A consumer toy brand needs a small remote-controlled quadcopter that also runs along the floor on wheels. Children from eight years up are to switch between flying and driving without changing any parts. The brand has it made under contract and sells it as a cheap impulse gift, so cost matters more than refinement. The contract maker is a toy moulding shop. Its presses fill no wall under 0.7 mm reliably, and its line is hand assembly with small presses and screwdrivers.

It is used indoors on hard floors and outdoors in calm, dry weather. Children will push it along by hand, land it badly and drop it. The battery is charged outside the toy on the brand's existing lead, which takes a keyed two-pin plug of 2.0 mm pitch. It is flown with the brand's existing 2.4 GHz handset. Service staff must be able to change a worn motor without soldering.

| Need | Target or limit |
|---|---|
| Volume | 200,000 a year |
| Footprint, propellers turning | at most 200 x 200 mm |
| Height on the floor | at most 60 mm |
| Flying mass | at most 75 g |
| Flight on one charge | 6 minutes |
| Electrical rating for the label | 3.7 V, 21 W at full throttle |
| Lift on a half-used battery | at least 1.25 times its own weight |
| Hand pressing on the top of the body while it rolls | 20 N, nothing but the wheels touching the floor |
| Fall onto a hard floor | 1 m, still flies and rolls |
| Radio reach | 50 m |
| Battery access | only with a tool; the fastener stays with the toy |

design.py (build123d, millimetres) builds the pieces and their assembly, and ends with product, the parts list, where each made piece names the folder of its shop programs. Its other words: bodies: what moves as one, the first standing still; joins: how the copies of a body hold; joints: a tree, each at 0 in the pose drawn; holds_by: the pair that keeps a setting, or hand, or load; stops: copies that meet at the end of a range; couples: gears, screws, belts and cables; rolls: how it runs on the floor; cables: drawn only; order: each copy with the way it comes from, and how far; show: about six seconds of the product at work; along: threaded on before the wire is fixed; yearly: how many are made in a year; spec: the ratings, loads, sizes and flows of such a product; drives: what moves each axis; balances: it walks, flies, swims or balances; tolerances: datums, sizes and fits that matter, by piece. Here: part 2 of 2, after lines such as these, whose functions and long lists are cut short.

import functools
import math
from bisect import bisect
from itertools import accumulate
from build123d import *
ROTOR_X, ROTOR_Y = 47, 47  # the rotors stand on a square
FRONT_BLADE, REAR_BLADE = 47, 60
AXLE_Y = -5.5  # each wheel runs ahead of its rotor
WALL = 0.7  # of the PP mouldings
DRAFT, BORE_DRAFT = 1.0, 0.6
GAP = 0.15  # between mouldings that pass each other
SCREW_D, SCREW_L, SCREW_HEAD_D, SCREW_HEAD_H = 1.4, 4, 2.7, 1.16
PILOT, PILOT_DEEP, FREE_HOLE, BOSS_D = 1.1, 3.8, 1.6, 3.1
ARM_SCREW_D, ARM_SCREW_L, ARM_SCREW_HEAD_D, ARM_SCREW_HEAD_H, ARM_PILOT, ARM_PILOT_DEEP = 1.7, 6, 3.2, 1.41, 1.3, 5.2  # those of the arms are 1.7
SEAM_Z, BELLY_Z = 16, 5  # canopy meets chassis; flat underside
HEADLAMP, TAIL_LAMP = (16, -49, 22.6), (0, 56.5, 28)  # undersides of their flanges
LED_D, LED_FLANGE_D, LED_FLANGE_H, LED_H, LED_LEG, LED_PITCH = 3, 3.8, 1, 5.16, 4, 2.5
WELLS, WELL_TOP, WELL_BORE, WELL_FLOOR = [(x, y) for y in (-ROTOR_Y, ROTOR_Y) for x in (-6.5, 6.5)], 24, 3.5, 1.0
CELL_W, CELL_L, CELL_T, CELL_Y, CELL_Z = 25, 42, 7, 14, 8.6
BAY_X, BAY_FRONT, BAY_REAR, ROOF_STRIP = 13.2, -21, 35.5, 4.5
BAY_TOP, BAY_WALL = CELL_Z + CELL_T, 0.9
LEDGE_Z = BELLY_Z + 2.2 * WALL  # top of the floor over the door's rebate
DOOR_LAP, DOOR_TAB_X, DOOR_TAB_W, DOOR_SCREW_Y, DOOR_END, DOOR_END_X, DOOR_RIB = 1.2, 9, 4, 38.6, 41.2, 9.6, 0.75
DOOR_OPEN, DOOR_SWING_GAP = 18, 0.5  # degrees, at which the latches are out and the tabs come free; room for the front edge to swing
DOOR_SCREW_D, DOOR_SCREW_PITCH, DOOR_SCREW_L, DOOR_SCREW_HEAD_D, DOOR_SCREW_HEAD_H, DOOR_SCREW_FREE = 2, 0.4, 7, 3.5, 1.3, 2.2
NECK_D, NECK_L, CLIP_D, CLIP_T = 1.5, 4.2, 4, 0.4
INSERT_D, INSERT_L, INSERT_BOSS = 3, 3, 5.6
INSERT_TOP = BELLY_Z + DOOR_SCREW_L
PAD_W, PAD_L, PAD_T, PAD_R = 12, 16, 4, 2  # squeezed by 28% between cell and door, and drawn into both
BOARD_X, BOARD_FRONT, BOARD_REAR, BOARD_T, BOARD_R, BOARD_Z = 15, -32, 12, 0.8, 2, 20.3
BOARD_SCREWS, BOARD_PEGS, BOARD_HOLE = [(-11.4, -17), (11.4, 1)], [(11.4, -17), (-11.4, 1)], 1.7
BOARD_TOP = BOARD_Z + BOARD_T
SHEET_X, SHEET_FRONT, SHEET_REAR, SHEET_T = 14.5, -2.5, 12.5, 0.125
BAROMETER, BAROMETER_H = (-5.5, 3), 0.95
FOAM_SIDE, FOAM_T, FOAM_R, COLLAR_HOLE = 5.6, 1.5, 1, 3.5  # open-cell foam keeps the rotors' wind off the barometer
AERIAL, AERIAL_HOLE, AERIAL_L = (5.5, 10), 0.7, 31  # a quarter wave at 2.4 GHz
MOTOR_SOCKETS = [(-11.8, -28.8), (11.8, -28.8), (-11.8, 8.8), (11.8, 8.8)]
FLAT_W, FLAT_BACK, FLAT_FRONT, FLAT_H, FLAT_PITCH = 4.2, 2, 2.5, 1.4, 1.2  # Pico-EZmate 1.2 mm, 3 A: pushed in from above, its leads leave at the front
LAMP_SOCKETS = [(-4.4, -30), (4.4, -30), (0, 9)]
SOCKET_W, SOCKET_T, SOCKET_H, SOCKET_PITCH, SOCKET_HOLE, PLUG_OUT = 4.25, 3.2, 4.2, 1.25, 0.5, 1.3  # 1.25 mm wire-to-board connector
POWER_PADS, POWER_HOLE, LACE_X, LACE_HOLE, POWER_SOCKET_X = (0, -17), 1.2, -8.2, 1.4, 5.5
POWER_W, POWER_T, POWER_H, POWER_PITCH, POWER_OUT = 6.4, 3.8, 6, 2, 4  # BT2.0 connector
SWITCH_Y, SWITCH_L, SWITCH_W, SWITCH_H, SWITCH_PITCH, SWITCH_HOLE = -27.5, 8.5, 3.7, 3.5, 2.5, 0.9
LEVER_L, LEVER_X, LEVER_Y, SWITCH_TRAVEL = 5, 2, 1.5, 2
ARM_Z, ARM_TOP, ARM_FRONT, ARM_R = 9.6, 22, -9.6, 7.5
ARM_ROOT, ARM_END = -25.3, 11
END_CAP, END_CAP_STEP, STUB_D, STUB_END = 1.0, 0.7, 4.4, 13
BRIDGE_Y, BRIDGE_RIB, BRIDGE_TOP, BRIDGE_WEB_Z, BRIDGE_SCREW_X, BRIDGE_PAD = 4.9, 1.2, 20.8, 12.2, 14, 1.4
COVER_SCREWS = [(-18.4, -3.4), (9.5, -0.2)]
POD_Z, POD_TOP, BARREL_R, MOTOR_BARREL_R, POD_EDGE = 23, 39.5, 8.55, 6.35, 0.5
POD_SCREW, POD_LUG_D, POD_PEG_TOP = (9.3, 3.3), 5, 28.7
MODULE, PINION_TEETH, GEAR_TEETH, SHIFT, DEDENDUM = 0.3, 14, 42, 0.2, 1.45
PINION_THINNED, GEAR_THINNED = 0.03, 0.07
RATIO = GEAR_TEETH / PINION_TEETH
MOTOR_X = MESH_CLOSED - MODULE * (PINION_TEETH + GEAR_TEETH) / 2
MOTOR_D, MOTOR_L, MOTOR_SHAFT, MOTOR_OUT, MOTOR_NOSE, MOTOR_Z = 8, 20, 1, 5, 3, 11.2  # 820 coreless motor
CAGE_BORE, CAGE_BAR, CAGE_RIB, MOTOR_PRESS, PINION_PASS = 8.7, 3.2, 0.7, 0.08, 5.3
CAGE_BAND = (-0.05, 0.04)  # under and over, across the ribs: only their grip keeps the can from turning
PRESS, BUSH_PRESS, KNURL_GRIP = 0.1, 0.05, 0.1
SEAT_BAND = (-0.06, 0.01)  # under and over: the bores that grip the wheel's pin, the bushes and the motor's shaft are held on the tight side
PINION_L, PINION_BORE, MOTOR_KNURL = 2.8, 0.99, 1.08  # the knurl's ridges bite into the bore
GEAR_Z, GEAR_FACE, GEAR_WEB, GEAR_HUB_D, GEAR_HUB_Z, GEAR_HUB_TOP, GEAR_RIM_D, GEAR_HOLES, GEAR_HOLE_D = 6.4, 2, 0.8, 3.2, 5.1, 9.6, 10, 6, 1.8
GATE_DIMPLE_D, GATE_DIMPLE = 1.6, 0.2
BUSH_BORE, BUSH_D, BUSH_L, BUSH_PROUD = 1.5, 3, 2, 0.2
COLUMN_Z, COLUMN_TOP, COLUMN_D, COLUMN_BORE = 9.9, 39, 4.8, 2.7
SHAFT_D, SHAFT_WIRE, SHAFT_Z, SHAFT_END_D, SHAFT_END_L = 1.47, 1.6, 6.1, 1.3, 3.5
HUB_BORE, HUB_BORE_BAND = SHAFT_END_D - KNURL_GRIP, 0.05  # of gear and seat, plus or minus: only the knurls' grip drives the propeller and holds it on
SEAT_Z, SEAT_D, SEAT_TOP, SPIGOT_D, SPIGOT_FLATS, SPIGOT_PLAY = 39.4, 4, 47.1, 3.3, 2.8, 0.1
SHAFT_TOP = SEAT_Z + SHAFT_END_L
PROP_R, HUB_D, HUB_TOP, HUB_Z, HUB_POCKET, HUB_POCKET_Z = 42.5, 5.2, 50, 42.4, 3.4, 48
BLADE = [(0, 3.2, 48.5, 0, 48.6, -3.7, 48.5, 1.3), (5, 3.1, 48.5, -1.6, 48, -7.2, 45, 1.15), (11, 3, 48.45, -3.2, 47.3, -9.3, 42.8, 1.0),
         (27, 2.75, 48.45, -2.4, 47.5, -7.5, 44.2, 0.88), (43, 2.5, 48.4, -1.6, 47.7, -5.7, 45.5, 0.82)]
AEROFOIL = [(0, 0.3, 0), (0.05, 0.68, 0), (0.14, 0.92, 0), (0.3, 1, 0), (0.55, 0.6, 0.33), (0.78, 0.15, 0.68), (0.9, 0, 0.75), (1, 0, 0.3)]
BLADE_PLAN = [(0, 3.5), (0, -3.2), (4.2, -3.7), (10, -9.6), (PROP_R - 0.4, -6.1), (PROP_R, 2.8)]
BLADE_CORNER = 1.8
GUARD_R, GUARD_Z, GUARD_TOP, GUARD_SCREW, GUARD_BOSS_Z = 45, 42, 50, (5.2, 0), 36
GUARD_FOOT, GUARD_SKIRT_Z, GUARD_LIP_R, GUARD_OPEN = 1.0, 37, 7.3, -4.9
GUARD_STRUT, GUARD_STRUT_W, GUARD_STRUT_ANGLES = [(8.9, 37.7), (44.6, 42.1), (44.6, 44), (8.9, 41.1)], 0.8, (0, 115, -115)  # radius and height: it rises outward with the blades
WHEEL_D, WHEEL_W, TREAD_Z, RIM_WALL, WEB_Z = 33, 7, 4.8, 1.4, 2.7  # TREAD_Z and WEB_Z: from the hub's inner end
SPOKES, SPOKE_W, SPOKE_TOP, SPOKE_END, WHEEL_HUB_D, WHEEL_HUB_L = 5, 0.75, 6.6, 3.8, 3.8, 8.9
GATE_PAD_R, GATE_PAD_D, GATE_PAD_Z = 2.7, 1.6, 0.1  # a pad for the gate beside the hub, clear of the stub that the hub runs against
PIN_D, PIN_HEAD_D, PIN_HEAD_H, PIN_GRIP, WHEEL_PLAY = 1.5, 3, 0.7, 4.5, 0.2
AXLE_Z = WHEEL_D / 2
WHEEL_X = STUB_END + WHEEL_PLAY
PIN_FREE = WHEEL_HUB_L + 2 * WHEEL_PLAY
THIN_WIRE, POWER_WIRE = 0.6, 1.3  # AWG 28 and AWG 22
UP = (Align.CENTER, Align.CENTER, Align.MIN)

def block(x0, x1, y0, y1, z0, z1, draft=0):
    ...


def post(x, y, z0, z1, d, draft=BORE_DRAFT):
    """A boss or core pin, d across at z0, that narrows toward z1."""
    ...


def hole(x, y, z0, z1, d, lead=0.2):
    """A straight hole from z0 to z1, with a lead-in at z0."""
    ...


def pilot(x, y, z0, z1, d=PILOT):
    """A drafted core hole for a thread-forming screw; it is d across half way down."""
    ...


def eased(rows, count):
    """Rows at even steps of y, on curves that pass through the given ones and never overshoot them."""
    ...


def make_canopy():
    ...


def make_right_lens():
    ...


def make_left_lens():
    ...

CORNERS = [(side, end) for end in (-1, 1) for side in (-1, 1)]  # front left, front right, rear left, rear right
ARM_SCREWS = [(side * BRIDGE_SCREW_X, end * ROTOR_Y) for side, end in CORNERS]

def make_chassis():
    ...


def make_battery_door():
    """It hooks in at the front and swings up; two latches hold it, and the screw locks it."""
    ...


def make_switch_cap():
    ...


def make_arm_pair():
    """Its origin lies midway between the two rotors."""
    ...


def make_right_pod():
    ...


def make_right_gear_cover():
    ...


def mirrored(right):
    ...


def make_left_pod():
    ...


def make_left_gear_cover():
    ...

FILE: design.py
# ---------------------------------------------------------------- rotor
def teeth(count, shift, thinned):
    """The outline of an involute spur gear, 20 degrees."""
    angle, pitch = math.radians(20), MODULE * count / 2
    base, tip, root = pitch * math.cos(angle), pitch + MODULE * (1 + shift), pitch - MODULE * (DEDENDUM - shift)
    involute = lambda a: math.tan(a) - a
    half = lambda r: (MODULE * (math.pi / 2 + 2 * shift * math.tan(angle)) - thinned) / (2 * pitch) + involute(angle) - involute(math.acos(min(base / r, 1)))
    start, step = max(base, root + 0.08), 2 * math.pi / count
    with BuildSketch() as outline:
        with BuildLine():
            for k in range(count):
                at = lambda r, a: (r * math.cos(k * step + a), r * math.sin(k * step + a))
                for side in (-1, 1):
                    ThreePointArc(*[at(r, side * half(r)) for r in (start, (start + tip) / 2, tip)])
                Line(at(tip, -half(tip)), at(tip, half(tip)))
                ThreePointArc(at(start, half(start)), at(root, step / 2), at(start, step - half(start)))
        make_face()
    return outline.sketch


@functools.cache
def make_rotor_gear():
    """The hub's top is the rotor's thrust face. Its bottom is closed, stops the shaft, and has a dimple for the gate."""
    with BuildPart() as gear:
        extrude(Pos(0, 0, GEAR_Z) * teeth(GEAR_TEETH, -SHIFT, GEAR_THINNED), GEAR_FACE)
        with Locations((0, 0, GEAR_Z), (0, 0, GEAR_Z + GEAR_FACE)):
            Cylinder(GEAR_RIM_D / 2, GEAR_FACE - GEAR_WEB, mode=Mode.SUBTRACT)
        with Locations((0, 0, GEAR_HUB_Z)):
            Cylinder(GEAR_HUB_D / 2, GEAR_HUB_TOP - GEAR_HUB_Z, align=UP)
            Hole(GATE_DIMPLE_D / 2, GATE_DIMPLE)
        with Locations((0, 0, GEAR_Z + GEAR_FACE)):
            with PolarLocations((GEAR_RIM_D + GEAR_HUB_D) / 4, GEAR_HOLES):
                Hole(GEAR_HOLE_D / 2, GEAR_FACE)
        add(hole(0, 0, GEAR_HUB_TOP, SHAFT_Z, HUB_BORE), mode=Mode.SUBTRACT)
    return gear.part


@functools.cache
def make_pinion():
    with BuildPart() as pinion:
        extrude(teeth(PINION_TEETH, SHIFT, PINION_THINNED), PINION_L)
        add(hole(0, 0, PINION_L, 0, PINION_BORE, 0.15), mode=Mode.SUBTRACT)
    return pinion.part


def shaft_profile(d):
    """Radius and height, with the journal d across. Both ends are alike, and their knurls pass the bushes."""
    end = SHAFT_END_D / 2
    half = [(0, 0), (end - 0.1, 0), (end, 0.1), (end, SHAFT_END_L - 0.1), (d / 2, SHAFT_END_L - 0.1 + 2 * (d / 2 - end))]
    return [(r, SHAFT_Z + z) for r, z in half] + [(r, SHAFT_TOP - z) for r, z in half[::-1]]


def make_rotor_shaft():
    with BuildPart() as shaft:
        with BuildSketch(Plane.XZ):
            Polygon(*shaft_profile(SHAFT_D), align=None)
        revolve(axis=Axis.Z)
    return shaft.part


def spigot(play=0.0):
    """Round with two flats; it is drafted, so that the propeller comes free as soon as it lifts."""
    flat = (SPIGOT_FLATS + play) / 2
    return post(0, 0, HUB_Z - GAP, SEAT_TOP, SPIGOT_D + play) & block(-HUB_D, HUB_D, -flat, flat, HUB_Z - GAP, SEAT_TOP, BORE_DRAFT)


def make_propeller_seat():
    with BuildPart() as seat:
        add([post(0, 0, HUB_Z - GAP, SEAT_Z, SEAT_D, DRAFT), spigot()])
        chamfer(seat.edges().group_by(Axis.Z)[-1], 0.2)
        add([hole(0, 0, SEAT_Z, SHAFT_TOP, HUB_BORE), pilot(0, 0, SEAT_TOP, HUB_POCKET_Z - SCREW_L - 0.4)], mode=Mode.SUBTRACT)
    return seat.part


def blade_section(row, ceiling):
    """The aerofoil about its camber line; with ceiling, all from that line, drawn on past both edges, up to that height."""
    r, lead, lead_z, middle, middle_z, trail, trail_z, thick = row
    camber = lambda u, *v: v[0] + 2 * u * (v[1] - v[0]) + u * (2 * u - 1) * (v[2] - 2 * v[1] + v[0])
    line = lambda stations: Edge.make_spline([(r, camber(u, lead, middle, trail), camber(u, lead_z, middle_z, trail_z) + up) for u, up in stations], parameters=[u for u, up in stations])
    if ceiling:
        under = line([(-0.04, 0), (0.5, 0), (1.04, 0)])
        top = Edge.make_line((r, (under @ 0).Y, ceiling), (r, (under @ 1).Y, ceiling))
    else:
        top, under = (line([(u, side * (share * thick + more) / 2) for u, share, more in AEROFOIL]) for side in (1, -1))
    return Wire([top, Edge.make_line(top @ 1, under @ 1), under, Edge.make_line(under @ 0, top @ 0)])


def blade_sheet(ceiling=None):
    """The twisted wing that a blade is cut from; with ceiling, all between its middle and that height."""
    return Solid.make_loft([blade_section(row, ceiling) for row in eased(BLADE, 13)])


@functools.cache
def make_propeller_a():
    """Turns anticlockwise, seen from above."""
    with BuildPart() as blade:
        with BuildSketch(Plane.XY.offset(SEAT_Z)) as plan:
            Polygon(*BLADE_PLAN, align=None)
            fillet([v for v in plan.vertices() if v.X > 9], BLADE_CORNER)
            fillet([v for v in plan.vertices() if 4 < v.X < 5], 3 * BLADE_CORNER)
        extrude(amount=HUB_TOP - SEAT_Z)
        add(blade_sheet(), mode=Mode.INTERSECT)
    with BuildPart() as propeller:
        with BuildSketch(Plane.XZ):
            Polygon((0, HUB_Z), (HUB_D / 2 - 0.3, HUB_Z), (HUB_D / 2 - 0.1, HUB_Z + 0.3), (HUB_D / 2, HUB_TOP - 1), (HUB_D / 2, HUB_TOP), (0, HUB_TOP), align=None)
        revolve(axis=Axis.Z)
        fillet(propeller.edges().group_by(Axis.Z)[-1], 0.2)
        with PolarLocations(0, 2):
            add(blade.part)
        add([spigot(SPIGOT_PLAY), post(0, 0, HUB_TOP, HUB_POCKET_Z, HUB_POCKET, DRAFT)], mode=Mode.SUBTRACT)
        Hole(FREE_HOLE / 2, HUB_TOP)
    return propeller.part


def make_propeller_b():
    return mirrored(make_propeller_a())


@functools.cache
def make_guard_ring():
    """All four are alike; each is turned so that its foot's open side faces the motor."""
    foot, (x, y) = POD_TOP + GUARD_FOOT, GUARD_SCREW
    with BuildSketch(Plane.XZ) as side:
        Polygon(*GUARD_STRUT, align=None)
    strut = extrude(side.sketch, GUARD_STRUT_W, both=True) & block(0, GUARD_R, -GUARD_STRUT_W / 2 - 0.05, GUARD_STRUT_W / 2 + 0.05, GUARD_SKIRT_Z, GUARD_TOP, BORE_DRAFT)
    with BuildPart() as guard:
        # the foot: a lip on the pod's top and a skirt round its barrel
        add(post(0, 0, foot, GUARD_SKIRT_Z, 2 * (BARREL_R + WALL) + 0.1))
        add([post(0, 0, GUARD_SKIRT_Z, POD_TOP, 2 * BARREL_R), post(0, 0, POD_TOP - 1, foot + 1, 2 * GUARD_LIP_R, 0)], mode=Mode.SUBTRACT)
        add(block(GUARD_OPEN, 10, -10, 10, GUARD_SKIRT_Z - 1, foot + 1), mode=Mode.INTERSECT)
        add([post(x, y, POD_TOP, foot, SCREW_HEAD_D + 0.6), block(x, GUARD_LIP_R + 0.5, y - 1.4, y + 1.4, POD_TOP, foot)])
        add([Rot(0, 0, angle) * strut for angle in GUARD_STRUT_ANGLES])
        add(post(0, 0, GUARD_TOP, GUARD_Z, 2 * GUARD_R) - post(0, 0, GUARD_TOP, GUARD_Z, 2 * (GUARD_R - WALL)))
        add(post(x, y, POD_TOP - 1, foot + 1, FREE_HOLE, 0), mode=Mode.SUBTRACT)
    return guard.part


# ---------------------------------------------------------------- wheel, along z from its inner face
def wheel_dish(wall):
    """The hollow on the wheel's outer side; it follows the rim's inner flank and the web at the distance wall."""
    r, more = WHEEL_W / 2 - wall, WALL - wall
    centre, bore, hub = (WHEEL_D - WHEEL_W) / 2, WHEEL_D / 2 - RIM_WALL + more, WHEEL_HUB_D / 2 - more
    start, end = -math.degrees(math.acos((bore - 0.1 - centre) / r)), -180 + math.degrees(math.asin((TREAD_Z - WEB_Z - wall) / r))
    with BuildPart() as dish:
        with BuildSketch(Plane.XZ):
            with BuildLine():
                flank = CenterArc((centre, TREAD_Z), r, start, end - start)
                Polyline(flank @ 1, (hub, WEB_Z + wall), (hub - 0.12, WHEEL_HUB_L), (bore, WHEEL_HUB_L), flank @ 0)
            make_face()
        revolve(axis=Axis.Z)
    return dish.part


@functools.cache
def make_wheel():
    r, bore, hub = WHEEL_W / 2, WHEEL_D / 2 - RIM_WALL, WHEEL_HUB_D / 2
    with BuildSketch(Plane.XZ) as side:
        Polygon((1.4, 0), (bore + 0.3, 0), (bore + 0.3, SPOKE_END), (1.4, SPOKE_TOP), align=None)
    spoke = extrude(side.sketch, SPOKE_W, both=True) & block(0, WHEEL_D, -SPOKE_W / 2 - 0.05, SPOKE_W / 2 + 0.05, 0, WHEEL_HUB_L, BORE_DRAFT)
    with BuildPart() as wheel:
        with BuildSketch(Plane.XZ):  # a round rim, and a web that lies sunk between its two sides
            with BuildLine():
                start = -180 + math.degrees(math.asin((TREAD_Z - WEB_Z) / r))
                tread = CenterArc((WHEEL_D / 2 - r, TREAD_Z), r, start, 48 - start)
                Polyline(tread @ 1, (hub + 1, (tread @ 1).Y), (hub + 1, WHEEL_HUB_L), (0, WHEEL_HUB_L), (0, 0), (hub - 0.15, 0), (hub - 0.1, WEB_Z), tread @ 0)
            make_face()
        revolve(axis=Axis.Z)
        add(wheel_dish(WALL) - list(PolarLocations(0, SPOKES) * spoke), mode=Mode.SUBTRACT)
        add([post(GATE_PAD_R, 0, WEB_Z, GATE_PAD_Z, GATE_PAD_D, DRAFT), block(hub - 0.5, GATE_PAD_R, -0.5, 0.5, WEB_Z, GATE_PAD_Z, DRAFT)])
        add([hole(0, 0, WHEEL_HUB_L, WHEEL_HUB_L - 0.3, PIN_D + WHEEL_PLAY + 0.1), post(0, 0, WHEEL_HUB_L, WEB_Z, PIN_D + WHEEL_PLAY + 0.08), post(0, 0, 0, WEB_Z, PIN_D + WHEEL_PLAY)], mode=Mode.SUBTRACT)
    return wheel.part


def make_wheel_pin():  # from its tip, which is knurled
    with BuildPart() as pin:
        Cylinder(PIN_D / 2, PIN_GRIP + PIN_FREE, align=UP)
        with Locations((0, 0, PIN_GRIP + PIN_FREE)):
            Cylinder(PIN_HEAD_D / 2, PIN_HEAD_H, align=UP)
        fillet(pin.edges().group_by(Axis.Z)[-1], 0.35)
        chamfer(pin.edges().group_by(Axis.Z)[0], 0.25)
    return pin.part


# ---------------------------------------------------------------- board and die-cut pieces
def make_main_board():
    with BuildPart() as board:
        with BuildSketch():
            with Locations((0, (BOARD_FRONT + BOARD_REAR) / 2)):
                RectangleRounded(2 * BOARD_X, BOARD_REAR - BOARD_FRONT, BOARD_R)
            with Locations(*BOARD_SCREWS, *BOARD_PEGS):
                Circle(BOARD_HOLE / 2, mode=Mode.SUBTRACT)
            with Locations(*LAMP_SOCKETS):
                with GridLocations(SOCKET_PITCH, 0, 2, 1):
                    Circle(SOCKET_HOLE / 2, mode=Mode.SUBTRACT)
            for x, d in ((POWER_PADS[0], POWER_HOLE), (LACE_X, LACE_HOLE)):
                with Locations((x, POWER_PADS[1])):
                    with GridLocations(0, POWER_PITCH, 1, 2):
                        Circle(d / 2, mode=Mode.SUBTRACT)
            with Locations((0, SWITCH_Y)):
                with GridLocations(SWITCH_PITCH, 0, 3, 1):
                    Circle(SWITCH_HOLE / 2, mode=Mode.SUBTRACT)
            with Locations(AERIAL):
                Circle(AERIAL_HOLE / 2, mode=Mode.SUBTRACT)
        extrude(amount=BOARD_T)
    return board.part


def make_insulating_sheet():
    with BuildPart() as sheet:
        with BuildSketch():
            with Locations((0, (SHEET_FRONT + SHEET_REAR) / 2)):
                RectangleRounded(2 * SHEET_X, SHEET_REAR - SHEET_FRONT, BOARD_R)
            with Locations(BOARD_SCREWS[1], BOARD_PEGS[1]):
                Circle(BOSS_D / 2 + GAP, mode=Mode.SUBTRACT)
        extrude(amount=SHEET_T)
    return sheet.part


def make_battery_pad():
    with BuildPart() as pad:
        with BuildSketch():
            RectangleRounded(PAD_W, PAD_L, PAD_R)
        extrude(amount=PAD_T)
    return pad.part


def make_sensor_collar():
    with BuildPart() as collar:
        with BuildSketch():
            RectangleRounded(FOAM_SIDE, FOAM_SIDE, FOAM_R)
            Circle(COLLAR_HOLE / 2, mode=Mode.SUBTRACT)
        extrude(amount=FOAM_T)
    return collar.part


def make_sensor_foam():
    with BuildPart() as foam:
        with BuildSketch():
            RectangleRounded(FOAM_SIDE, FOAM_SIDE, FOAM_R)
        extrude(amount=FOAM_T)
    return foam.part


# ---------------------------------------------------------------- bought parts
def pan_head(d, length, head_d, head_h, tip):
    with BuildPart() as screw:
        Cylinder(head_d / 2, head_h, align=UP)
        fillet(screw.edges().group_by(Axis.Z)[-1], head_h / 2)
        add(post(0, 0, 0, -length, d, 0))
        chamfer(screw.edges().group_by(Axis.Z)[0], tip)
        with Locations((0, 0, head_h)):
            with PolarLocations(0, 2, 0, 180):
                Box(head_d * 0.55, 0.3, head_h, mode=Mode.SUBTRACT)  # cross recess
    return screw.part


def make_screw():
    return pan_head(SCREW_D, SCREW_L, SCREW_HEAD_D, SCREW_HEAD_H, 0.45)


def make_arm_screw():
    return pan_head(ARM_SCREW_D, ARM_SCREW_L, ARM_SCREW_HEAD_D, ARM_SCREW_HEAD_H, 0.55)


def make_door_screw():
    with BuildPart() as screw:
        add(pan_head(DOOR_SCREW_D, DOOR_SCREW_L, DOOR_SCREW_HEAD_D, DOOR_SCREW_HEAD_H, 0.2))
        add(post(0, 0, 0, -NECK_L, DOOR_SCREW_D + 1, 0) - post(0, 0, 0, -NECK_L, NECK_D, 0), mode=Mode.SUBTRACT)
    return screw.part


def make_screw_clip():
    with BuildPart() as clip:
        with BuildSketch():
            Circle(CLIP_D / 2)
            Circle(NECK_D / 2, mode=Mode.SUBTRACT)
            Rectangle(CLIP_D, 0.85 * NECK_D, align=(Align.MIN, Align.CENTER), mode=Mode.SUBTRACT)
        extrude(amount=CLIP_T)
    return clip.part


def make_door_insert():
    with BuildPart() as insert:
        add(post(0, 0, 0, -INSERT_L, INSERT_D, 0))
        Hole(DOOR_SCREW_D / 2, INSERT_L)
    return insert.part


def make_bush():
    with BuildPart() as bush:
        Cylinder(BUSH_D / 2, BUSH_L, align=UP)
        Hole(BUSH_BORE / 2, 2 * BUSH_L)
        chamfer(bush.edges().filter_by(GeomType.CIRCLE), 0.1)
    return bush.part


def make_motor():
    """The can's front face lies on z = 0 and the shaft points to +z."""
    with BuildPart() as can:
        add(post(0, 0, 0, -MOTOR_L, MOTOR_D, 0))
        fillet(can.edges().group_by(Axis.Z)[-1], 0.4)
        Cylinder(MOTOR_NOSE / 2, 0.5, align=UP)
        with Locations((0, 0, -MOTOR_L)):
            Cylinder(MOTOR_D / 2 - 0.5, 0.8, mode=Mode.SUBTRACT)  # the brush cap lies inside the rim
        with Locations((0, 0, 0.5)):
            Hole(MOTOR_SHAFT / 2 + 0.03, MOTOR_L - 1.5)
    return can.part


def make_motor_shaft():
    with BuildPart() as shaft:
        add(post(0, 0, MOTOR_OUT, 3 - MOTOR_L, MOTOR_SHAFT, 0))
        chamfer(shaft.edges().group_by(Axis.Z)[-1], 0.1)
        with Locations((0, 0, MOTOR_OUT - PINION_L / 2)):
            with PolarLocations(0, 4, 0, 180):
                Box(MOTOR_KNURL, 0.08, PINION_L - 0.8)  # straight knurl
    return shaft.part


def make_battery():
    with BuildPart() as cell:
        Box(CELL_W, CELL_L, CELL_T, align=UP)
        fillet(cell.edges().filter_by(Axis.Y), 1.5)
        fillet(cell.faces().sort_by(Axis.Y)[-1].edges(), 0.7)
    return cell.part


def make_lamp():
    with BuildPart() as lamp:
        Cylinder(LED_D / 2, LED_H, align=UP)
        fillet(lamp.edges().group_by(Axis.Z)[-1], LED_D / 2 - 0.05)
        Cylinder(LED_FLANGE_D / 2, LED_FLANGE_H, align=UP)
        with Locations((0, 0, -LED_LEG)):
            with GridLocations(LED_PITCH, 0, 2, 1):
                Box(0.5, 0.5, LED_LEG, align=UP)
    return lamp.part


def socket(width, thick, high, back):
    with BuildPart() as housing:
        Box(width, thick, high, align=UP)
        with Locations((0, 0, back)):
            Box(width - 0.9, thick - 0.9, high, align=UP, mode=Mode.SUBTRACT)
            with Locations((0, thick / 2, 0)):
                Box(1.2, 1.2, high, align=UP, mode=Mode.SUBTRACT)  # keyway
    return housing.part


def plug(width, thick, high, back, out):
    """As it sits in its socket."""
    with BuildPart() as housing:
        with Locations((0, 0, back)):
            Box(width - 0.88, thick - 0.88, high - back, align=UP)
            with Locations((0, thick / 2 - 0.4, 0)):
                Box(1, 0.7, high - back, align=UP)  # key
        with Locations((0, 0, high)):
            Box(width - 0.25, thick - 0.4, out, align=UP)
    return housing.part


def make_socket():
    with BuildPart() as housing:
        add(socket(SOCKET_W, SOCKET_T, SOCKET_H, 0.8))
        add([post(x, 0, 0, -BOARD_T - 1, SOCKET_HOLE - 0.15, 0) for x in (-SOCKET_PITCH / 2, SOCKET_PITCH / 2)])
    return housing.part


def make_plug():
    return plug(SOCKET_W, SOCKET_T, SOCKET_H, 0.8, PLUG_OUT)


def make_battery_socket():
    return socket(POWER_W, POWER_T, POWER_H, POWER_H / 2)


def make_battery_plug():
    return plug(POWER_W, POWER_T, POWER_H, POWER_H / 2, POWER_OUT)


def flat_plug(less):
    """The motor's plug, or its room; the key lies at one side."""
    half = FLAT_W / 2 - 0.5 - less
    with BuildPart() as housing:
        add(block(-half, half, -FLAT_FRONT + 0.4 + less, FLAT_BACK - 0.4 - less, 0.3, FLAT_H + GAP))
        add(block(half - 0.6, half + 1, FLAT_BACK - 1.2 - less, FLAT_BACK, 0, 2 * FLAT_H), mode=Mode.SUBTRACT)
    return housing.part


def make_motor_socket():
    with BuildPart() as housing:
        add(block(-FLAT_W / 2, FLAT_W / 2, -FLAT_FRONT, FLAT_BACK, 0, FLAT_H))
        add([flat_plug(0.01), block(-FLAT_PITCH, FLAT_PITCH, -FLAT_FRONT, 0, 0.3, FLAT_H)], mode=Mode.SUBTRACT)
    return housing.part


def make_motor_plug():
    return flat_plug(0)


def make_switch():
    with BuildPart() as switch:
        Box(SWITCH_L - 0.4, SWITCH_W - 0.4, SWITCH_H, align=UP)
        with Locations((0, 0, 0.8)):
            Box(SWITCH_L, SWITCH_W, SWITCH_H - 0.8, align=UP)  # steel frame folded round the base
        with Locations((0, 0, SWITCH_H)):
            Box(LEVER_X + SWITCH_TRAVEL + 0.2, LEVER_Y + 0.2, 2, mode=Mode.SUBTRACT)
        with Locations((0, 0, -3.2)):
            with GridLocations(SWITCH_PITCH, 0, 3, 1):
                Box(0.6, 0.4, 3.2, align=UP)
    return switch.part


def make_switch_lever():
    with BuildPart() as lever:
        with Locations((-SWITCH_TRAVEL / 2, 0, SWITCH_H - 0.95)):
            Box(LEVER_X, LEVER_Y, LEVER_L + 0.95, align=UP)
    return lever.part


# ---------------------------------------------------------------- where things stand
NAMES = ["front left", "front right", "rear left", "rear right"]
HANDS = ["Left" if side < 0 else "Right" for side, end in CORNERS]
TURNS = [-side * end for side, end in CORNERS]  # +1: anticlockwise from above
STATIONS = [Pos(side * ROTOR_X, end * ROTOR_Y, 0) for side, end in CORNERS]
LAMPS = [(-HEADLAMP[0], *HEADLAMP[1:]), HEADLAMP, TAIL_LAMP]
OVER = Rot(180, 0, 0)
KNOB_AT = SWITCH_TRAVEL / 2  # switched on
POWER_Z = BELLY_Z + WALL + POWER_T / 2
COUPLING = Pos(POWER_SOCKET_X, POWER_PADS[1], POWER_Z) * Rot(0, -90, 0) * Rot(0, 0, -90)  # the battery's plug and socket lie on the door


def spot(k, x, y, z):
    """A point of the right arm, on the arm at corner k."""
    side, end = CORNERS[k]
    return (side * (ROTOR_X + x), end * ROTOR_Y + y, z)


def on_axle(k, x):
    return Pos(spot(k, x, AXLE_Y, AXLE_Z)) * Rot(0, CORNERS[k][0] * 90, 0)


def blades(k):
    side, end = CORNERS[k]
    return STATIONS[k] * Rot(0, 0, -side * (FRONT_BLADE if end < 0 else REAR_BLADE))


def motor_socket(k):
    """Its front faces the nearer end of the board."""
    return Pos(*MOTOR_SOCKETS[k], BOARD_TOP) * Rot(0, 0, 90 + 90 * CORNERS[k][1])


FOUR = range(4)
if __name__ == "__main__":
    screw, bush, motor, motor_shaft, pinion = make_screw(), make_bush(), make_motor(), make_motor_shaft(), make_pinion()
    gear, shaft, wheel, pin, lamp = make_rotor_gear(), make_rotor_shaft(), make_wheel(), make_wheel_pin(), make_lamp()
    seat, left_pod, left_cover, propeller_b = make_propeller_seat(), make_left_pod(), make_left_gear_cover(), make_propeller_b()
    arm_screw, small_socket, small_plug, flat_socket = make_arm_screw(), make_socket(), make_plug(), make_motor_socket()
    assembly = Compound(children=[
        Location() * make_chassis(),  # Chassis-1
        Location() * make_canopy(),  # Canopy-1
        Location() * make_left_lens(),  # Left lens-1
        Location() * make_right_lens(),  # Right lens-1
        Location() * make_battery_door(),  # Battery door-1
        *[Pos(0, y, 0) * make_arm_pair() for y in (-ROTOR_Y, ROTOR_Y)],  # Arm pair
        *[place * left_pod for place in STATIONS[0::2]],  # Left pod
        *[place * make_right_pod() for place in STATIONS[1::2]],  # Right pod
        *[place * left_cover for place in STATIONS[0::2]],  # Left gear cover
        *[place * make_right_gear_cover() for place in STATIONS[1::2]],  # Right gear cover
        *[blades(k) * make_propeller_a() for k in FOUR if TURNS[k] > 0],  # Propeller A
        *[blades(k) * propeller_b for k in FOUR if TURNS[k] < 0],  # Propeller B
        *[STATIONS[k] * Rot(0, 0, 90 - 90 * CORNERS[k][0]) * make_guard_ring() for k in FOUR],  # Guard ring
        *[Pos(spot(k, *GUARD_SCREW, POD_TOP + GUARD_FOOT)) * screw for k in FOUR],  # Guard screw
        *[place * Pos(0, 0, HUB_POCKET_Z) * screw for place in STATIONS],  # Propeller screw
        *[blades(k) * seat for k in FOUR],  # Propeller seat
        *[place * shaft for place in STATIONS],  # Rotor shaft
        *[STATIONS[k] * Rot(0, 0, 180 / GEAR_TEETH) * gear for k in FOUR],  # Rotor gear
        *[place * Pos(0, 0, z) * bush for place in STATIONS for z in (COLUMN_Z - BUSH_PROUD, COLUMN_TOP + BUSH_PROUD - BUSH_L)],  # Bush
        *[Pos(spot(k, MOTOR_X, 0, MOTOR_Z)) * OVER * motor for k in FOUR],  # Motor
        *[Pos(spot(k, MOTOR_X, 0, MOTOR_Z)) * OVER * motor_shaft for k in FOUR],  # Motor shaft
        *[Pos(spot(k, MOTOR_X, 0, MOTOR_Z - MOTOR_OUT)) * pinion for k in FOUR],  # Pinion
        *[on_axle(k, WHEEL_X) * wheel for k in FOUR],  # Wheel
        *[on_axle(k, STUB_END - PIN_GRIP) * pin for k in FOUR],  # Wheel pin
        *[Pos(spot(k, *POD_SCREW, POD_Z - WALL)) * OVER * screw for k in FOUR],  # Pod screw
        *[Pos(spot(k, x, y, ARM_Z - WALL)) * OVER * screw for k in FOUR for x, y in COVER_SCREWS],  # Cover screw
        *[Pos(x, y, BRIDGE_WEB_Z + BRIDGE_PAD) * arm_screw for x, y in ARM_SCREWS],  # Arm screw
        *[Pos(x, y, WELL_TOP - WELL_FLOOR) * OVER * screw for x, y in WELLS],  # Canopy screw
        *[Pos(x, y, BOARD_TOP) * screw for x, y in BOARD_SCREWS],  # Board screw
        Pos(0, DOOR_SCREW_Y, BELLY_Z) * OVER * make_door_screw(),  # Door screw-1
        Pos(0, DOOR_SCREW_Y, BELLY_Z + WALL) * Rot(0, 0, -90) * make_screw_clip(),  # Screw clip-1
        Pos(0, DOOR_SCREW_Y, INSERT_TOP) * make_door_insert(),  # Door insert-1
        Pos(0, 0, BOARD_Z) * make_main_board(),  # Main board-1
        Pos(0, 0, BAY_TOP + BAY_WALL) * make_insulating_sheet(),  # Insulating sheet-1
        Pos(*BAROMETER, BOARD_TOP) * make_sensor_collar(),  # Sensor collar-1
        Pos(*BAROMETER, BOARD_TOP + FOAM_T) * make_sensor_foam(),  # Sensor foam-1
        Pos(0, SWITCH_Y, BOARD_Z) * Rot(0, 180, 0) * make_switch(),  # Power switch-1
        Pos(0, SWITCH_Y, BOARD_Z) * Rot(0, 180, 0) * make_switch_lever(),  # Switch lever-1
        Pos(KNOB_AT, SWITCH_Y, 0) * make_switch_cap(),  # Switch cap-1
        *[motor_socket(k) * flat_socket for k in FOUR],  # Motor socket

        *[motor_socket(k) * make_motor_plug() for k in FOUR],  # Motor plug
        *[Pos(x, y, BOARD_TOP) * small_socket for x, y in LAMP_SOCKETS],  # Socket
        *[Pos(x, y, BOARD_TOP) * small_plug for x, y in LAMP_SOCKETS],  # Plug
        COUPLING * make_battery_socket(),  # Battery socket-1
        COUPLING * make_battery_plug(),  # Battery plug-1
        Pos(0, CELL_Y, CELL_Z) * make_battery(),  # Battery-1
        Pos(0, CELL_Y, (BELLY_Z + WALL + CELL_Z - PAD_T) / 2) * make_battery_pad(),  # Battery pad-1
        *[Pos(place) * lamp for place in LAMPS[:2]],  # Headlamp
        Pos(TAIL_LAMP) * lamp,  # Tail lamp-1
    ])


# ---------------------------------------------------------------- wiring
DOWNWARD, UPWARD = (0, 0, -1), (0, 0, 1)
BEND = 3.1  # a lead's radius at each corner, in diameters
PLUG_TOP = BOARD_TOP + SOCKET_H + PLUG_OUT
OVER_PLUG = PLUG_TOP + (BEND + 0.5) * THIN_WIRE


def wire(d, colour, corners):
    corners = [Vector(corner) for corner in corners]
    ways = [(b - a).normalized() for a, b in zip(corners, corners[1:])]
    points = [(corners[0], ways[0])]
    for corner, before, after in zip(corners[1:], ways, ways[1:]):
        reach = BEND * d * math.tan(math.radians(before.get_angle(after)) / 2)
        points += [(corner - before * reach, before), (corner + after * reach, after)]
    return {"d": d, "finish": f"{colour} plastic", "through": [["frame", list(point), list(way)] for point, way in points + [(corners[-1], ways[-1])]]}


def motor_lead(k, n):
    """Over the motor's rim and down beside it, through the notch in the arm's root, under the bridge, clear of its screw, and up to the board."""
    (side, end), top = CORNERS[k], MOTOR_Z + MOTOR_L
    y, drop, lane, loop = end * FLAT_PITCH * (n - 0.5), MOTOR_X - MOTOR_D / 2 - 0.7, ARM_Z + 1.7, top + 2
    arm = [(MOTOR_X, 2 * y, top - 0.4), (MOTOR_X, 2 * y, loop), (drop, y, loop), (drop, y, lane), (ARM_ROOT - 2.8, y, lane)]
    x, under, level = MOTOR_SOCKETS[k][0] + side * FLAT_PITCH * (0.5 - n), ARM_Z - 1.9, BOARD_TOP + 0.8
    body = [(x, end * (ROTOR_Y - BRIDGE_Y), under), (x, end * (ROTOR_Y - 8.3), under), (x, end * (ROTOR_Y - 8.3), level), (x, MOTOR_SOCKETS[k][1] + end * (FLAT_FRONT - 0.4), level)]
    plus, minus = ("red", "blue") if TURNS[k] < 0 else ("white", "black")
    return wire(THIN_WIRE, plus if (x - MOTOR_SOCKETS[k][0]) * end > 0 else minus, [spot(k, *point) for point in arm] + body)


def lamp_lead(k, n):
    """Down from a leg, and from above into the plug; a headlamp's leads turn between the ribs of the bridge. Plus is the pin to the right in front, to the left behind."""
    (x, y, z), (socket_x, socket_y) = LAMPS[k], LAMP_SOCKETS[k]
    side = -1 if x < 0 else 1
    leg, tip, pin = x + side * LED_PITCH * (n - 0.5), z - LED_LEG, socket_x + side * SOCKET_PITCH * (n - 0.5)
    low, rise = tip - (BEND + 0.2) * THIN_WIRE, (side * (9.8 + 1.5 * n), BRIDGE_Y - ROTOR_Y - 2.2)
    way = [(*rise, low), (*rise, OVER_PLUG)] if x else [(pin, BAY_REAR, low)]
    corners = [(leg, y, tip), (leg, y, low), *way, (pin, socket_y + math.copysign(4, socket_y), OVER_PLUG), (pin, socket_y, OVER_PLUG), (pin, socket_y, PLUG_TOP)]
    return wire(THIN_WIRE, "red" if (pin - socket_x) * socket_y < 0 else "black", corners)


def battery_leads(n):
    """The cell's own lead to its plug; and the socket's, which folds back under the board, goes up through it and down into its pad."""
    y, r, colour = POWER_PADS[1] + POWER_PITCH * (n - 0.5), BEND * POWER_WIRE + 0.02, ("red", "black")[n]
    rear = POWER_SOCKET_X - POWER_H - POWER_OUT
    out, turn, back, loop = rear - r - POWER_PITCH * (1 - n) - 0.2, POWER_SOCKET_X + r, POWER_Z + 2 * r, BOARD_TOP + r
    return [wire(POWER_WIRE, colour, [(out, CELL_Y - CELL_L / 2, CELL_Z + 1.6), (out, y, POWER_Z), (rear, y, POWER_Z)]),
            wire(POWER_WIRE, colour, [(x, y, z) for x, z in ((POWER_SOCKET_X, POWER_Z), (turn, POWER_Z), (turn, back), (LACE_X, back), (LACE_X, loop), (POWER_PADS[0], loop), (POWER_PADS[0], BOARD_TOP))])]


def aerial():
    x, y = AERIAL
    return wire(THIN_WIRE, "white", [(x, y, BOARD_TOP), (x, y, BOARD_TOP + 3), (x, y + AERIAL_L - 2, BOARD_TOP + 3)])


# ---------------------------------------------------------------- order of assembly
def of_corner(kind, k):
    return f"{HANDS[k]} {kind}-{k // 2 + 1}"


def propeller(k):
    return f"Propeller {'A' if TURNS[k] > 0 else 'B'}-{k // 2 + 1}"


def put(copies, way=None, travel=0):
    return {"put": copies if isinstance(copies, list) else [copies], **({"from": list(way), "travel": travel} if way else {})}


def copies(name, count):
    return [f"{name}-{n + 1}" for n in range(count)]


def arm_pair(k):
    return f"Arm pair-{k // 2 + 1}"


def units(k):
    n = k + 1
    return [{"group": f"motor {n}", "steps": [put([f"Motor-{n}", f"Motor shaft-{n}"]), put(f"Pinion-{n}", DOWNWARD, 6)]},
            {"group": f"shaft {n}", "steps": [put(f"Rotor shaft-{n}"), put(f"Rotor gear-{n}", DOWNWARD, 8)]},
            {"group": f"wheel {n}", "steps": [put(f"Wheel-{n}"), put(f"Wheel pin-{n}", (CORNERS[k][0], 0, 0), 16)]}]


def arm_steps(k):
    """The seat is pressed on while the gear's hub stands on an anvil; only then does the cover go on."""
    n = k + 1
    return [put(f"Bush-{2 * n - 1}", DOWNWARD, 6), put(f"Bush-{2 * n}", UPWARD, 6), put(f"@motor {n}", UPWARD, 36), put(of_corner("pod", k), UPWARD, 25), put(f"Pod screw-{n}", DOWNWARD, 20),
            put(f"@shaft {n}", DOWNWARD, 40), put(f"Propeller seat-{n}", UPWARD, 8),
            put(of_corner("gear cover", k), DOWNWARD, 10), put([f"Cover screw-{2 * n - 1}", f"Cover screw-{2 * n}"], DOWNWARD, 12), put(f"@wheel {n}", (CORNERS[k][0], 0, 0), 10)]


ORDER = [
    *[group for k in FOUR for group in units(k)],
    *[{"group": name, "steps": [put(arm_pair(k)), *arm_steps(k), *arm_steps(k + 1)]} for name, k in (("front arms", 0), ("rear arms", 2))],
    {"group": "board", "steps": [put("Main board-1"), put(copies("Motor socket", 4) + copies("Socket", 3), UPWARD, 5),
                                 put(["Power switch-1", "Switch lever-1"], DOWNWARD, 6), put("Switch cap-1", DOWNWARD, 8),
                                 put("Sensor collar-1", UPWARD, 6), put("Sensor foam-1", UPWARD, 6)]},
    {"group": "canopy", "steps": [put("Canopy-1"), put(["Left lens-1", "Right lens-1"], DOWNWARD, 20), put(["Headlamp-1", "Headlamp-2", "Tail lamp-1"], DOWNWARD, 20)]},
    {"group": "battery", "steps": [put("Battery-1"), put("Battery pad-1", DOWNWARD, 5)]},
    {"group": "coupling", "steps": [put("Battery socket-1"), put("Battery plug-1", (-1, 0, 0), 6)]},
    {"group": "door", "steps": [put("Battery door-1"), put("Door screw-1", DOWNWARD, 10), put("Screw clip-1", (0, 1, 0), 6)]},
    put("Chassis-1"), put("Door insert-1", UPWARD, 8),
    put("@front arms", UPWARD, 30), put("@rear arms", UPWARD, 30), put(copies("Arm screw", 4), UPWARD, 16),
    put("Insulating sheet-1", UPWARD, 12), put("@board", UPWARD, 25), put(copies("Board screw", 2), UPWARD, 12), put(copies("Motor plug", 4) + copies("Plug", 3), UPWARD, 8),
    put("@canopy", UPWARD, 35), put(copies("Canopy screw", 4), DOWNWARD, 26),
    put(copies("Guard ring", 4), UPWARD, 14), put(copies("Guard screw", 4), UPWARD, 12),
    put([propeller(k) for k in FOUR], UPWARD, 10), put(copies("Propeller screw", 4), UPWARD, 8),
    put("@battery", DOWNWARD, 16), put("@coupling", DOWNWARD, 12),
    {"put": ["@door"], "turn": {"at": [0, BAY_FRONT + GAP, LEDGE_Z], "axis": [1, 0, 0], "angle": -DOOR_OPEN}, "path": [[0, 2, -0.6], [0, 0, -12]]}]

BLACK = "#1d1d1f plastic"
MOTOR = "coreless motor 8 x 20, knurled shaft 1, 3.7 V, 45000 rpm, 0.5 ohm"  # sold in two hands, by the set of the brushes; one name for both
SWITCH = "slide switch SPDT, 8.5 x 3.7, 2 mm travel, lever 5"
# At 86 g, without the guard rings, each rotor hovers at about 8,100 rpm and 2.0 mN m, with 8% for the wash on body and arms: 1.05 A, of which 0.55 W heat the motor.
# Full throttle on a half-used cell of 3.7 V, behind 0.085 ohm for the cell and 0.1 ohm for each motor's leads, switch and shunt,
# is 9,550 rpm and 1.43 A: 130 g in all, 1.4 times the weight of 93 g. A full cell gives 1.7 times.
MOTOR_TORQUE, MOTOR_PEAK, MOTOR_RPM, MESH = 0.00093, 0.00187, 28700, 0.9  # N m at 1.3 A and at the limit of 2.5 A; speed at full throttle; the gears' efficiency


def made(name, material, finish, **more):
    return {name: {"folder": name.lower().replace(" ", "_"), "material": material, "finish": finish, **more}}


def banded(at, d, band):
    return {"at": list(at), "d": d, "size": list(band)}


# The press fits of the right arm: a point on the axis, the bore, and its band
ARM_SEATS = [((STUB_END - PIN_GRIP / 2, AXLE_Y, AXLE_Z), PIN_D - KNURL_GRIP, SEAT_BAND), ((MOTOR_X, 0, (MOTOR_Z + POD_Z) / 2), MOTOR_D - MOTOR_PRESS, CAGE_BAND),
             *[((0, 0, z), BUSH_D - BUSH_PRESS, SEAT_BAND) for z in (COLUMN_Z + BUSH_L / 2, COLUMN_TOP - BUSH_L / 2)]]

product = {
    "name": "Ground-air toy quadcopter car",
    "yearly": 200000,
    "pieces": {
        **made("Canopy", "PP", BLACK, set=True),
        **{name: entry for piece in ("Chassis", "Battery door", "Arm pair", "Left pod", "Right pod", "Left gear cover", "Right gear cover", "Propeller A", "Propeller B", "Guard ring", "Wheel")
           for name, entry in made(piece, "PP", BLACK).items()},
        **made("Left lens", "PC", "#58b8f0 plastic"), **made("Right lens", "PC", "#58b8f0 plastic"),  # translucent
        **made("Rotor gear", "acetal (POM)", "white plastic"), **made("Pinion", "PA6", "white plastic"), **made("Switch cap", "PP", BLACK),
        **made("Rotor shaft", "stainless steel 304", "stainless steel"), **made("Propeller seat", "acetal (POM)", BLACK),
        **made("Wheel pin", "bolt steel 23MnB4", "nickel"),
        **made("Main board", "FR4", "green"), **made("Insulating sheet", "PET", "clear"),
        **made("Sensor collar", "foam", "black foam"), **made("Sensor foam", "foam", "black foam"), **made("Battery pad", "foam", "black foam"),
        **{f"{use} screw": {"bought": f"TAPPING {SCREW_D}x{SCREW_L}"} for use in ("Pod", "Cover", "Canopy", "Board", "Guard")},
        "Propeller screw": {"bought": f"TAPPING {SCREW_D}x{SCREW_L}", "finish": "blackened steel"},
        "Arm screw": {"bought": f"TAPPING {ARM_SCREW_D}x{ARM_SCREW_L}"},
        "Door screw": {"bought": "captive pan head screw M2 x 7, neck 1.5 x 4.2, cross recess", "material": "steel", "finish": "blackened steel", "grams": 0.2,
                       "threads": [{"male": True, "d": DOOR_SCREW_D, "pitch": DOOR_SCREW_PITCH, "from": [0, 0, -NECK_L], "to": [0, 0, -DOOR_SCREW_L]}]},
        "Screw clip": {"bought": f"DIN6799 {NECK_D}"},
        "Door insert": {"bought": f"INSERT M{DOOR_SCREW_D}x{INSERT_L}"},
        "Bush": {"bought": "sintered bronze bush 1.5 x 3 x 2", "material": "sintered bronze SINT-A50, oil-soaked", "finish": "bronze", "grams": 0.07},
        "Motor": {"bought": MOTOR, "material": "steel, nickel plated", "finish": "nickel", "grams": 4.66},
        "Motor shaft": {"bought": MOTOR, "material": "stainless steel", "finish": "steel", "grams": 0.18},
        "Battery": {"bought": "lithium polymer pouch cell 702540 in a shrink sleeve, 3.7 V, 600 mAh, 25C, with protection board and thermistor",
                    "material": "foil pouch, lithium polymer", "finish": "silver foil", "grams": 14.5},
        "Battery socket": {"bought": "BT2.0 cable socket, 2 pins, 9 A", "material": "PA6", "finish": "white plastic", "grams": 0.2},
        "Battery plug": {"bought": "BT2.0 cable plug, 2 pins, 9 A", "material": "PA6", "finish": "white plastic", "grams": 0.25},
        "Motor socket": {"bought": "board socket Pico-EZmate 1.2 mm, 2 pins, 3 A", "material": "PA6", "finish": "black plastic", "grams": 0.03},
        "Motor plug": {"bought": "cable plug Pico-EZmate 1.2 mm, 2 pins, 3 A", "material": "PA6", "finish": "black plastic", "grams": 0.02},
        "Socket": {"bought": "board socket 1.25 mm, 2 pins, 1 A", "material": "PA6", "finish": "white plastic", "grams": 0.05},
        "Plug": {"bought": "cable plug 1.25 mm, 2 pins, 1 A", "material": "PA6", "finish": "white plastic", "grams": 0.04},
        "Power switch": {"bought": SWITCH, "material": "zinc steel", "finish": "zinc steel", "grams": 0.24},
        "Switch lever": {"bought": SWITCH, "material": "pom", "finish": "black plastic", "grams": 0.04},
        "Headlamp": {"bought": "LED 3", "finish": "blue"},
        "Tail lamp": {"bought": "LED 3", "finish": "red"},
    },
    "tolerances": {
        **{piece: {"features": [banded((0, 0, z + SHAFT_END_L / 2), HUB_BORE, (-HUB_BORE_BAND, HUB_BORE_BAND))]} for piece, z in (("Rotor gear", SHAFT_Z), ("Propeller seat", SEAT_Z))},
        "Pinion": {"features": [banded((0, 0, PINION_L / 2), PINION_BORE, SEAT_BAND)]},
        "Arm pair": {"features": [banded((side * (ROTOR_X + x), y, z), d, band) for (x, y, z), d, band in ARM_SEATS for side in (-1, 1)]},
    },
    "bodies": {
        "frame": ["Chassis-1"],
        **{f"{NAMES[k]} rotor": [f"Rotor shaft-{k + 1}", f"Rotor gear-{k + 1}", f"Propeller seat-{k + 1}", propeller(k), f"Propeller screw-{k + 1}"] for k in FOUR},
        **{f"{NAMES[k]} motor": [f"Motor shaft-{k + 1}", f"Pinion-{k + 1}"] for k in FOUR},
        **{f"{NAMES[k]} wheel": [f"Wheel-{k + 1}"] for k in FOUR},
        "switch": ["Switch lever-1", "Switch cap-1"],
    },
    "joins": [
        *[join for k in FOUR for join in (
            [f"Bush-{2 * k + 1}", arm_pair(k), "press"], [f"Bush-{2 * k + 2}", arm_pair(k), "press"], [f"Motor-{k + 1}", arm_pair(k), "press"],
            [f"Wheel pin-{k + 1}", arm_pair(k), "press"], [of_corner("pod", k), arm_pair(k), "snap"], [f"Pinion-{k + 1}", f"Motor shaft-{k + 1}", "press"],
            [f"Rotor gear-{k + 1}", f"Rotor shaft-{k + 1}", "press"], [f"Propeller seat-{k + 1}", f"Rotor shaft-{k + 1}", "press"], [f"Motor plug-{k + 1}", f"Motor socket-{k + 1}", "press"])],
        *[[copy, "Main board-1", "solder"] for copy in [*copies("Motor socket", 4), *copies("Socket", 3), "Power switch-1"]],
        *[[f"Plug-{n}", f"Socket-{n}", "press"] for n in range(1, 4)], ["Battery plug-1", "Battery socket-1", "press"],
        ["Door insert-1", "Chassis-1", "press"], ["Battery door-1", "Chassis-1", "snap"],
        ["Battery socket-1", "Battery door-1", "rests"],  # its folded lead holds it there, upside down too
        ["Canopy-1", "Left lens-1", "stake"], ["Canopy-1", "Right lens-1", "stake"], ["Canopy-1", "Tail lamp-1", "stake"],
        ["Headlamp-1", "Left lens-1", "glue"], ["Headlamp-2", "Right lens-1", "glue"],
        ["Switch cap-1", "Switch lever-1", "press"], ["Sensor collar-1", "Main board-1", "glue"], ["Sensor foam-1", "Sensor collar-1", "glue"], ["Battery pad-1", "Battery-1", "glue"],
        ["Insulating sheet-1", "Chassis-1", "rests"],  # it is captive on two posts under the board, upside down too
    ],
    "joints": [
        *[{"name": f"{NAMES[k]} rotor", "type": "hinge", "on": "frame", "moves": f"{NAMES[k]} rotor", "at": spot(k, 0, 0, POD_Z), "axis": [0, 0, TURNS[k]]} for k in FOUR],
        *[{"name": f"{NAMES[k]} motor", "type": "hinge", "on": "frame", "moves": f"{NAMES[k]} motor", "at": spot(k, MOTOR_X, 0, MOTOR_Z), "axis": [0, 0, TURNS[k]]} for k in FOUR],
        *[{"name": f"{NAMES[k]} wheel", "type": "hinge", "on": "frame", "moves": f"{NAMES[k]} wheel", "at": spot(k, WHEEL_X + TREAD_Z, AXLE_Y, AXLE_Z), "axis": [1, 0, 0]} for k in FOUR],
        {"name": "power", "type": "slide", "on": "frame", "moves": "switch", "at": [KNOB_AT, SWITCH_Y, BOARD_Z - SWITCH_H], "axis": [-1, 0, 0], "range": [0, SWITCH_TRAVEL],
         "holds_by": ["Switch lever-1", "Power switch-1"]},
    ],
    "stops": [{"joint": "power", "at": at, "between": ["Switch lever-1", "Power switch-1"]} for at in (0, SWITCH_TRAVEL)],
    "couples": [{"follows": f"{NAMES[k]} motor", "drive": f"{NAMES[k]} rotor", "ratio": -RATIO, "between": [f"Pinion-{k + 1}", f"Rotor gear-{k + 1}"]} for k in FOUR],
    "drives": [{"joint": f"{NAMES[k]} rotor", "by": [f"Motor-{k + 1}", f"Motor shaft-{k + 1}"], "rated": MOTOR_TORQUE * RATIO * MESH, "peak": MOTOR_PEAK * RATIO * MESH,
                "speed": 6 * MOTOR_RPM / RATIO} for k in FOUR],
    "rolls": {"along": [0, -1, 0], "wheels": [[f"{NAMES[k]} wheel", f"Wheel-{k + 1}"] for k in FOUR]},
    "balances": True,
    # VBAT: the cell, 3.7 V, 5.7 A at full throttle (25C: 15 A), through the 9 A plug and the AWG 22 leads to the pads J8 and the board's planes.
    # +3V0: regulator U5, 40 mA, behind the power switch SW1; feeds controller U1, radio U2 (wire aerial), gyro and accelerometer U3 and barometer U4.
    # Motors 1 to 4: VBAT, 1.4 A each (1.7 A on a full cell), low-side MOSFETs Q1 to Q4, 3 A freewheel diodes, 3 A sockets J1 to J4, AWG 28 pairs through the arms.
    # Blocked rotor: U1 reads each motor's current on a shunt (R14 to R17), holds it to 2.5 A by the pulse width, and stops all four after 0.3 s at that limit, until the throttle is closed.
    # Lamps: VBAT, 3 x 15 mA, MOSFET Q5, sockets J5 to J7, AWG 28 pairs. There are no brakes, encoders or fans.
    # Stop: the handset's stop button, a lost link or the power switch drop all gates, which 10k resistors hold low.
    # The lamps' leads are 30 mm longer than drawn, so that the canopy lies aside while they are plugged in
    "cables": [*[motor_lead(k, n) for k in FOUR for n in (0, 1)], *[lamp_lead(k, n) for k in range(3) for n in (0, 1)], *battery_leads(0), *battery_leads(1), aerial()],
    "order": ORDER,
    "show": [{"light": True, "seconds": 0.5},
             {"move": {f"{name} rotor": 720 for name in NAMES}, "seconds": 1.5},
             {"move": {"roll": 200, **{f"{NAMES[k]} rotor": 2160 + 720 * (k // 2) for k in FOUR}}, "seconds": 2.5, "steady": True},
             {"move": {f"{name} rotor": 4320 for name in NAMES}, "seconds": 1.5, "steady": True}],
    "spec": {"size": [184, 184, 50], "grams": 75, "volts": 3.7, "watts": 21, "run_hours": 0.1,
             "loads": [{"on": "Canopy-1", "newtons": 20, "way": [0, 0, -1], "at": [0, -2, 44.5]}]},  # a hand that rolls it along the floor
}
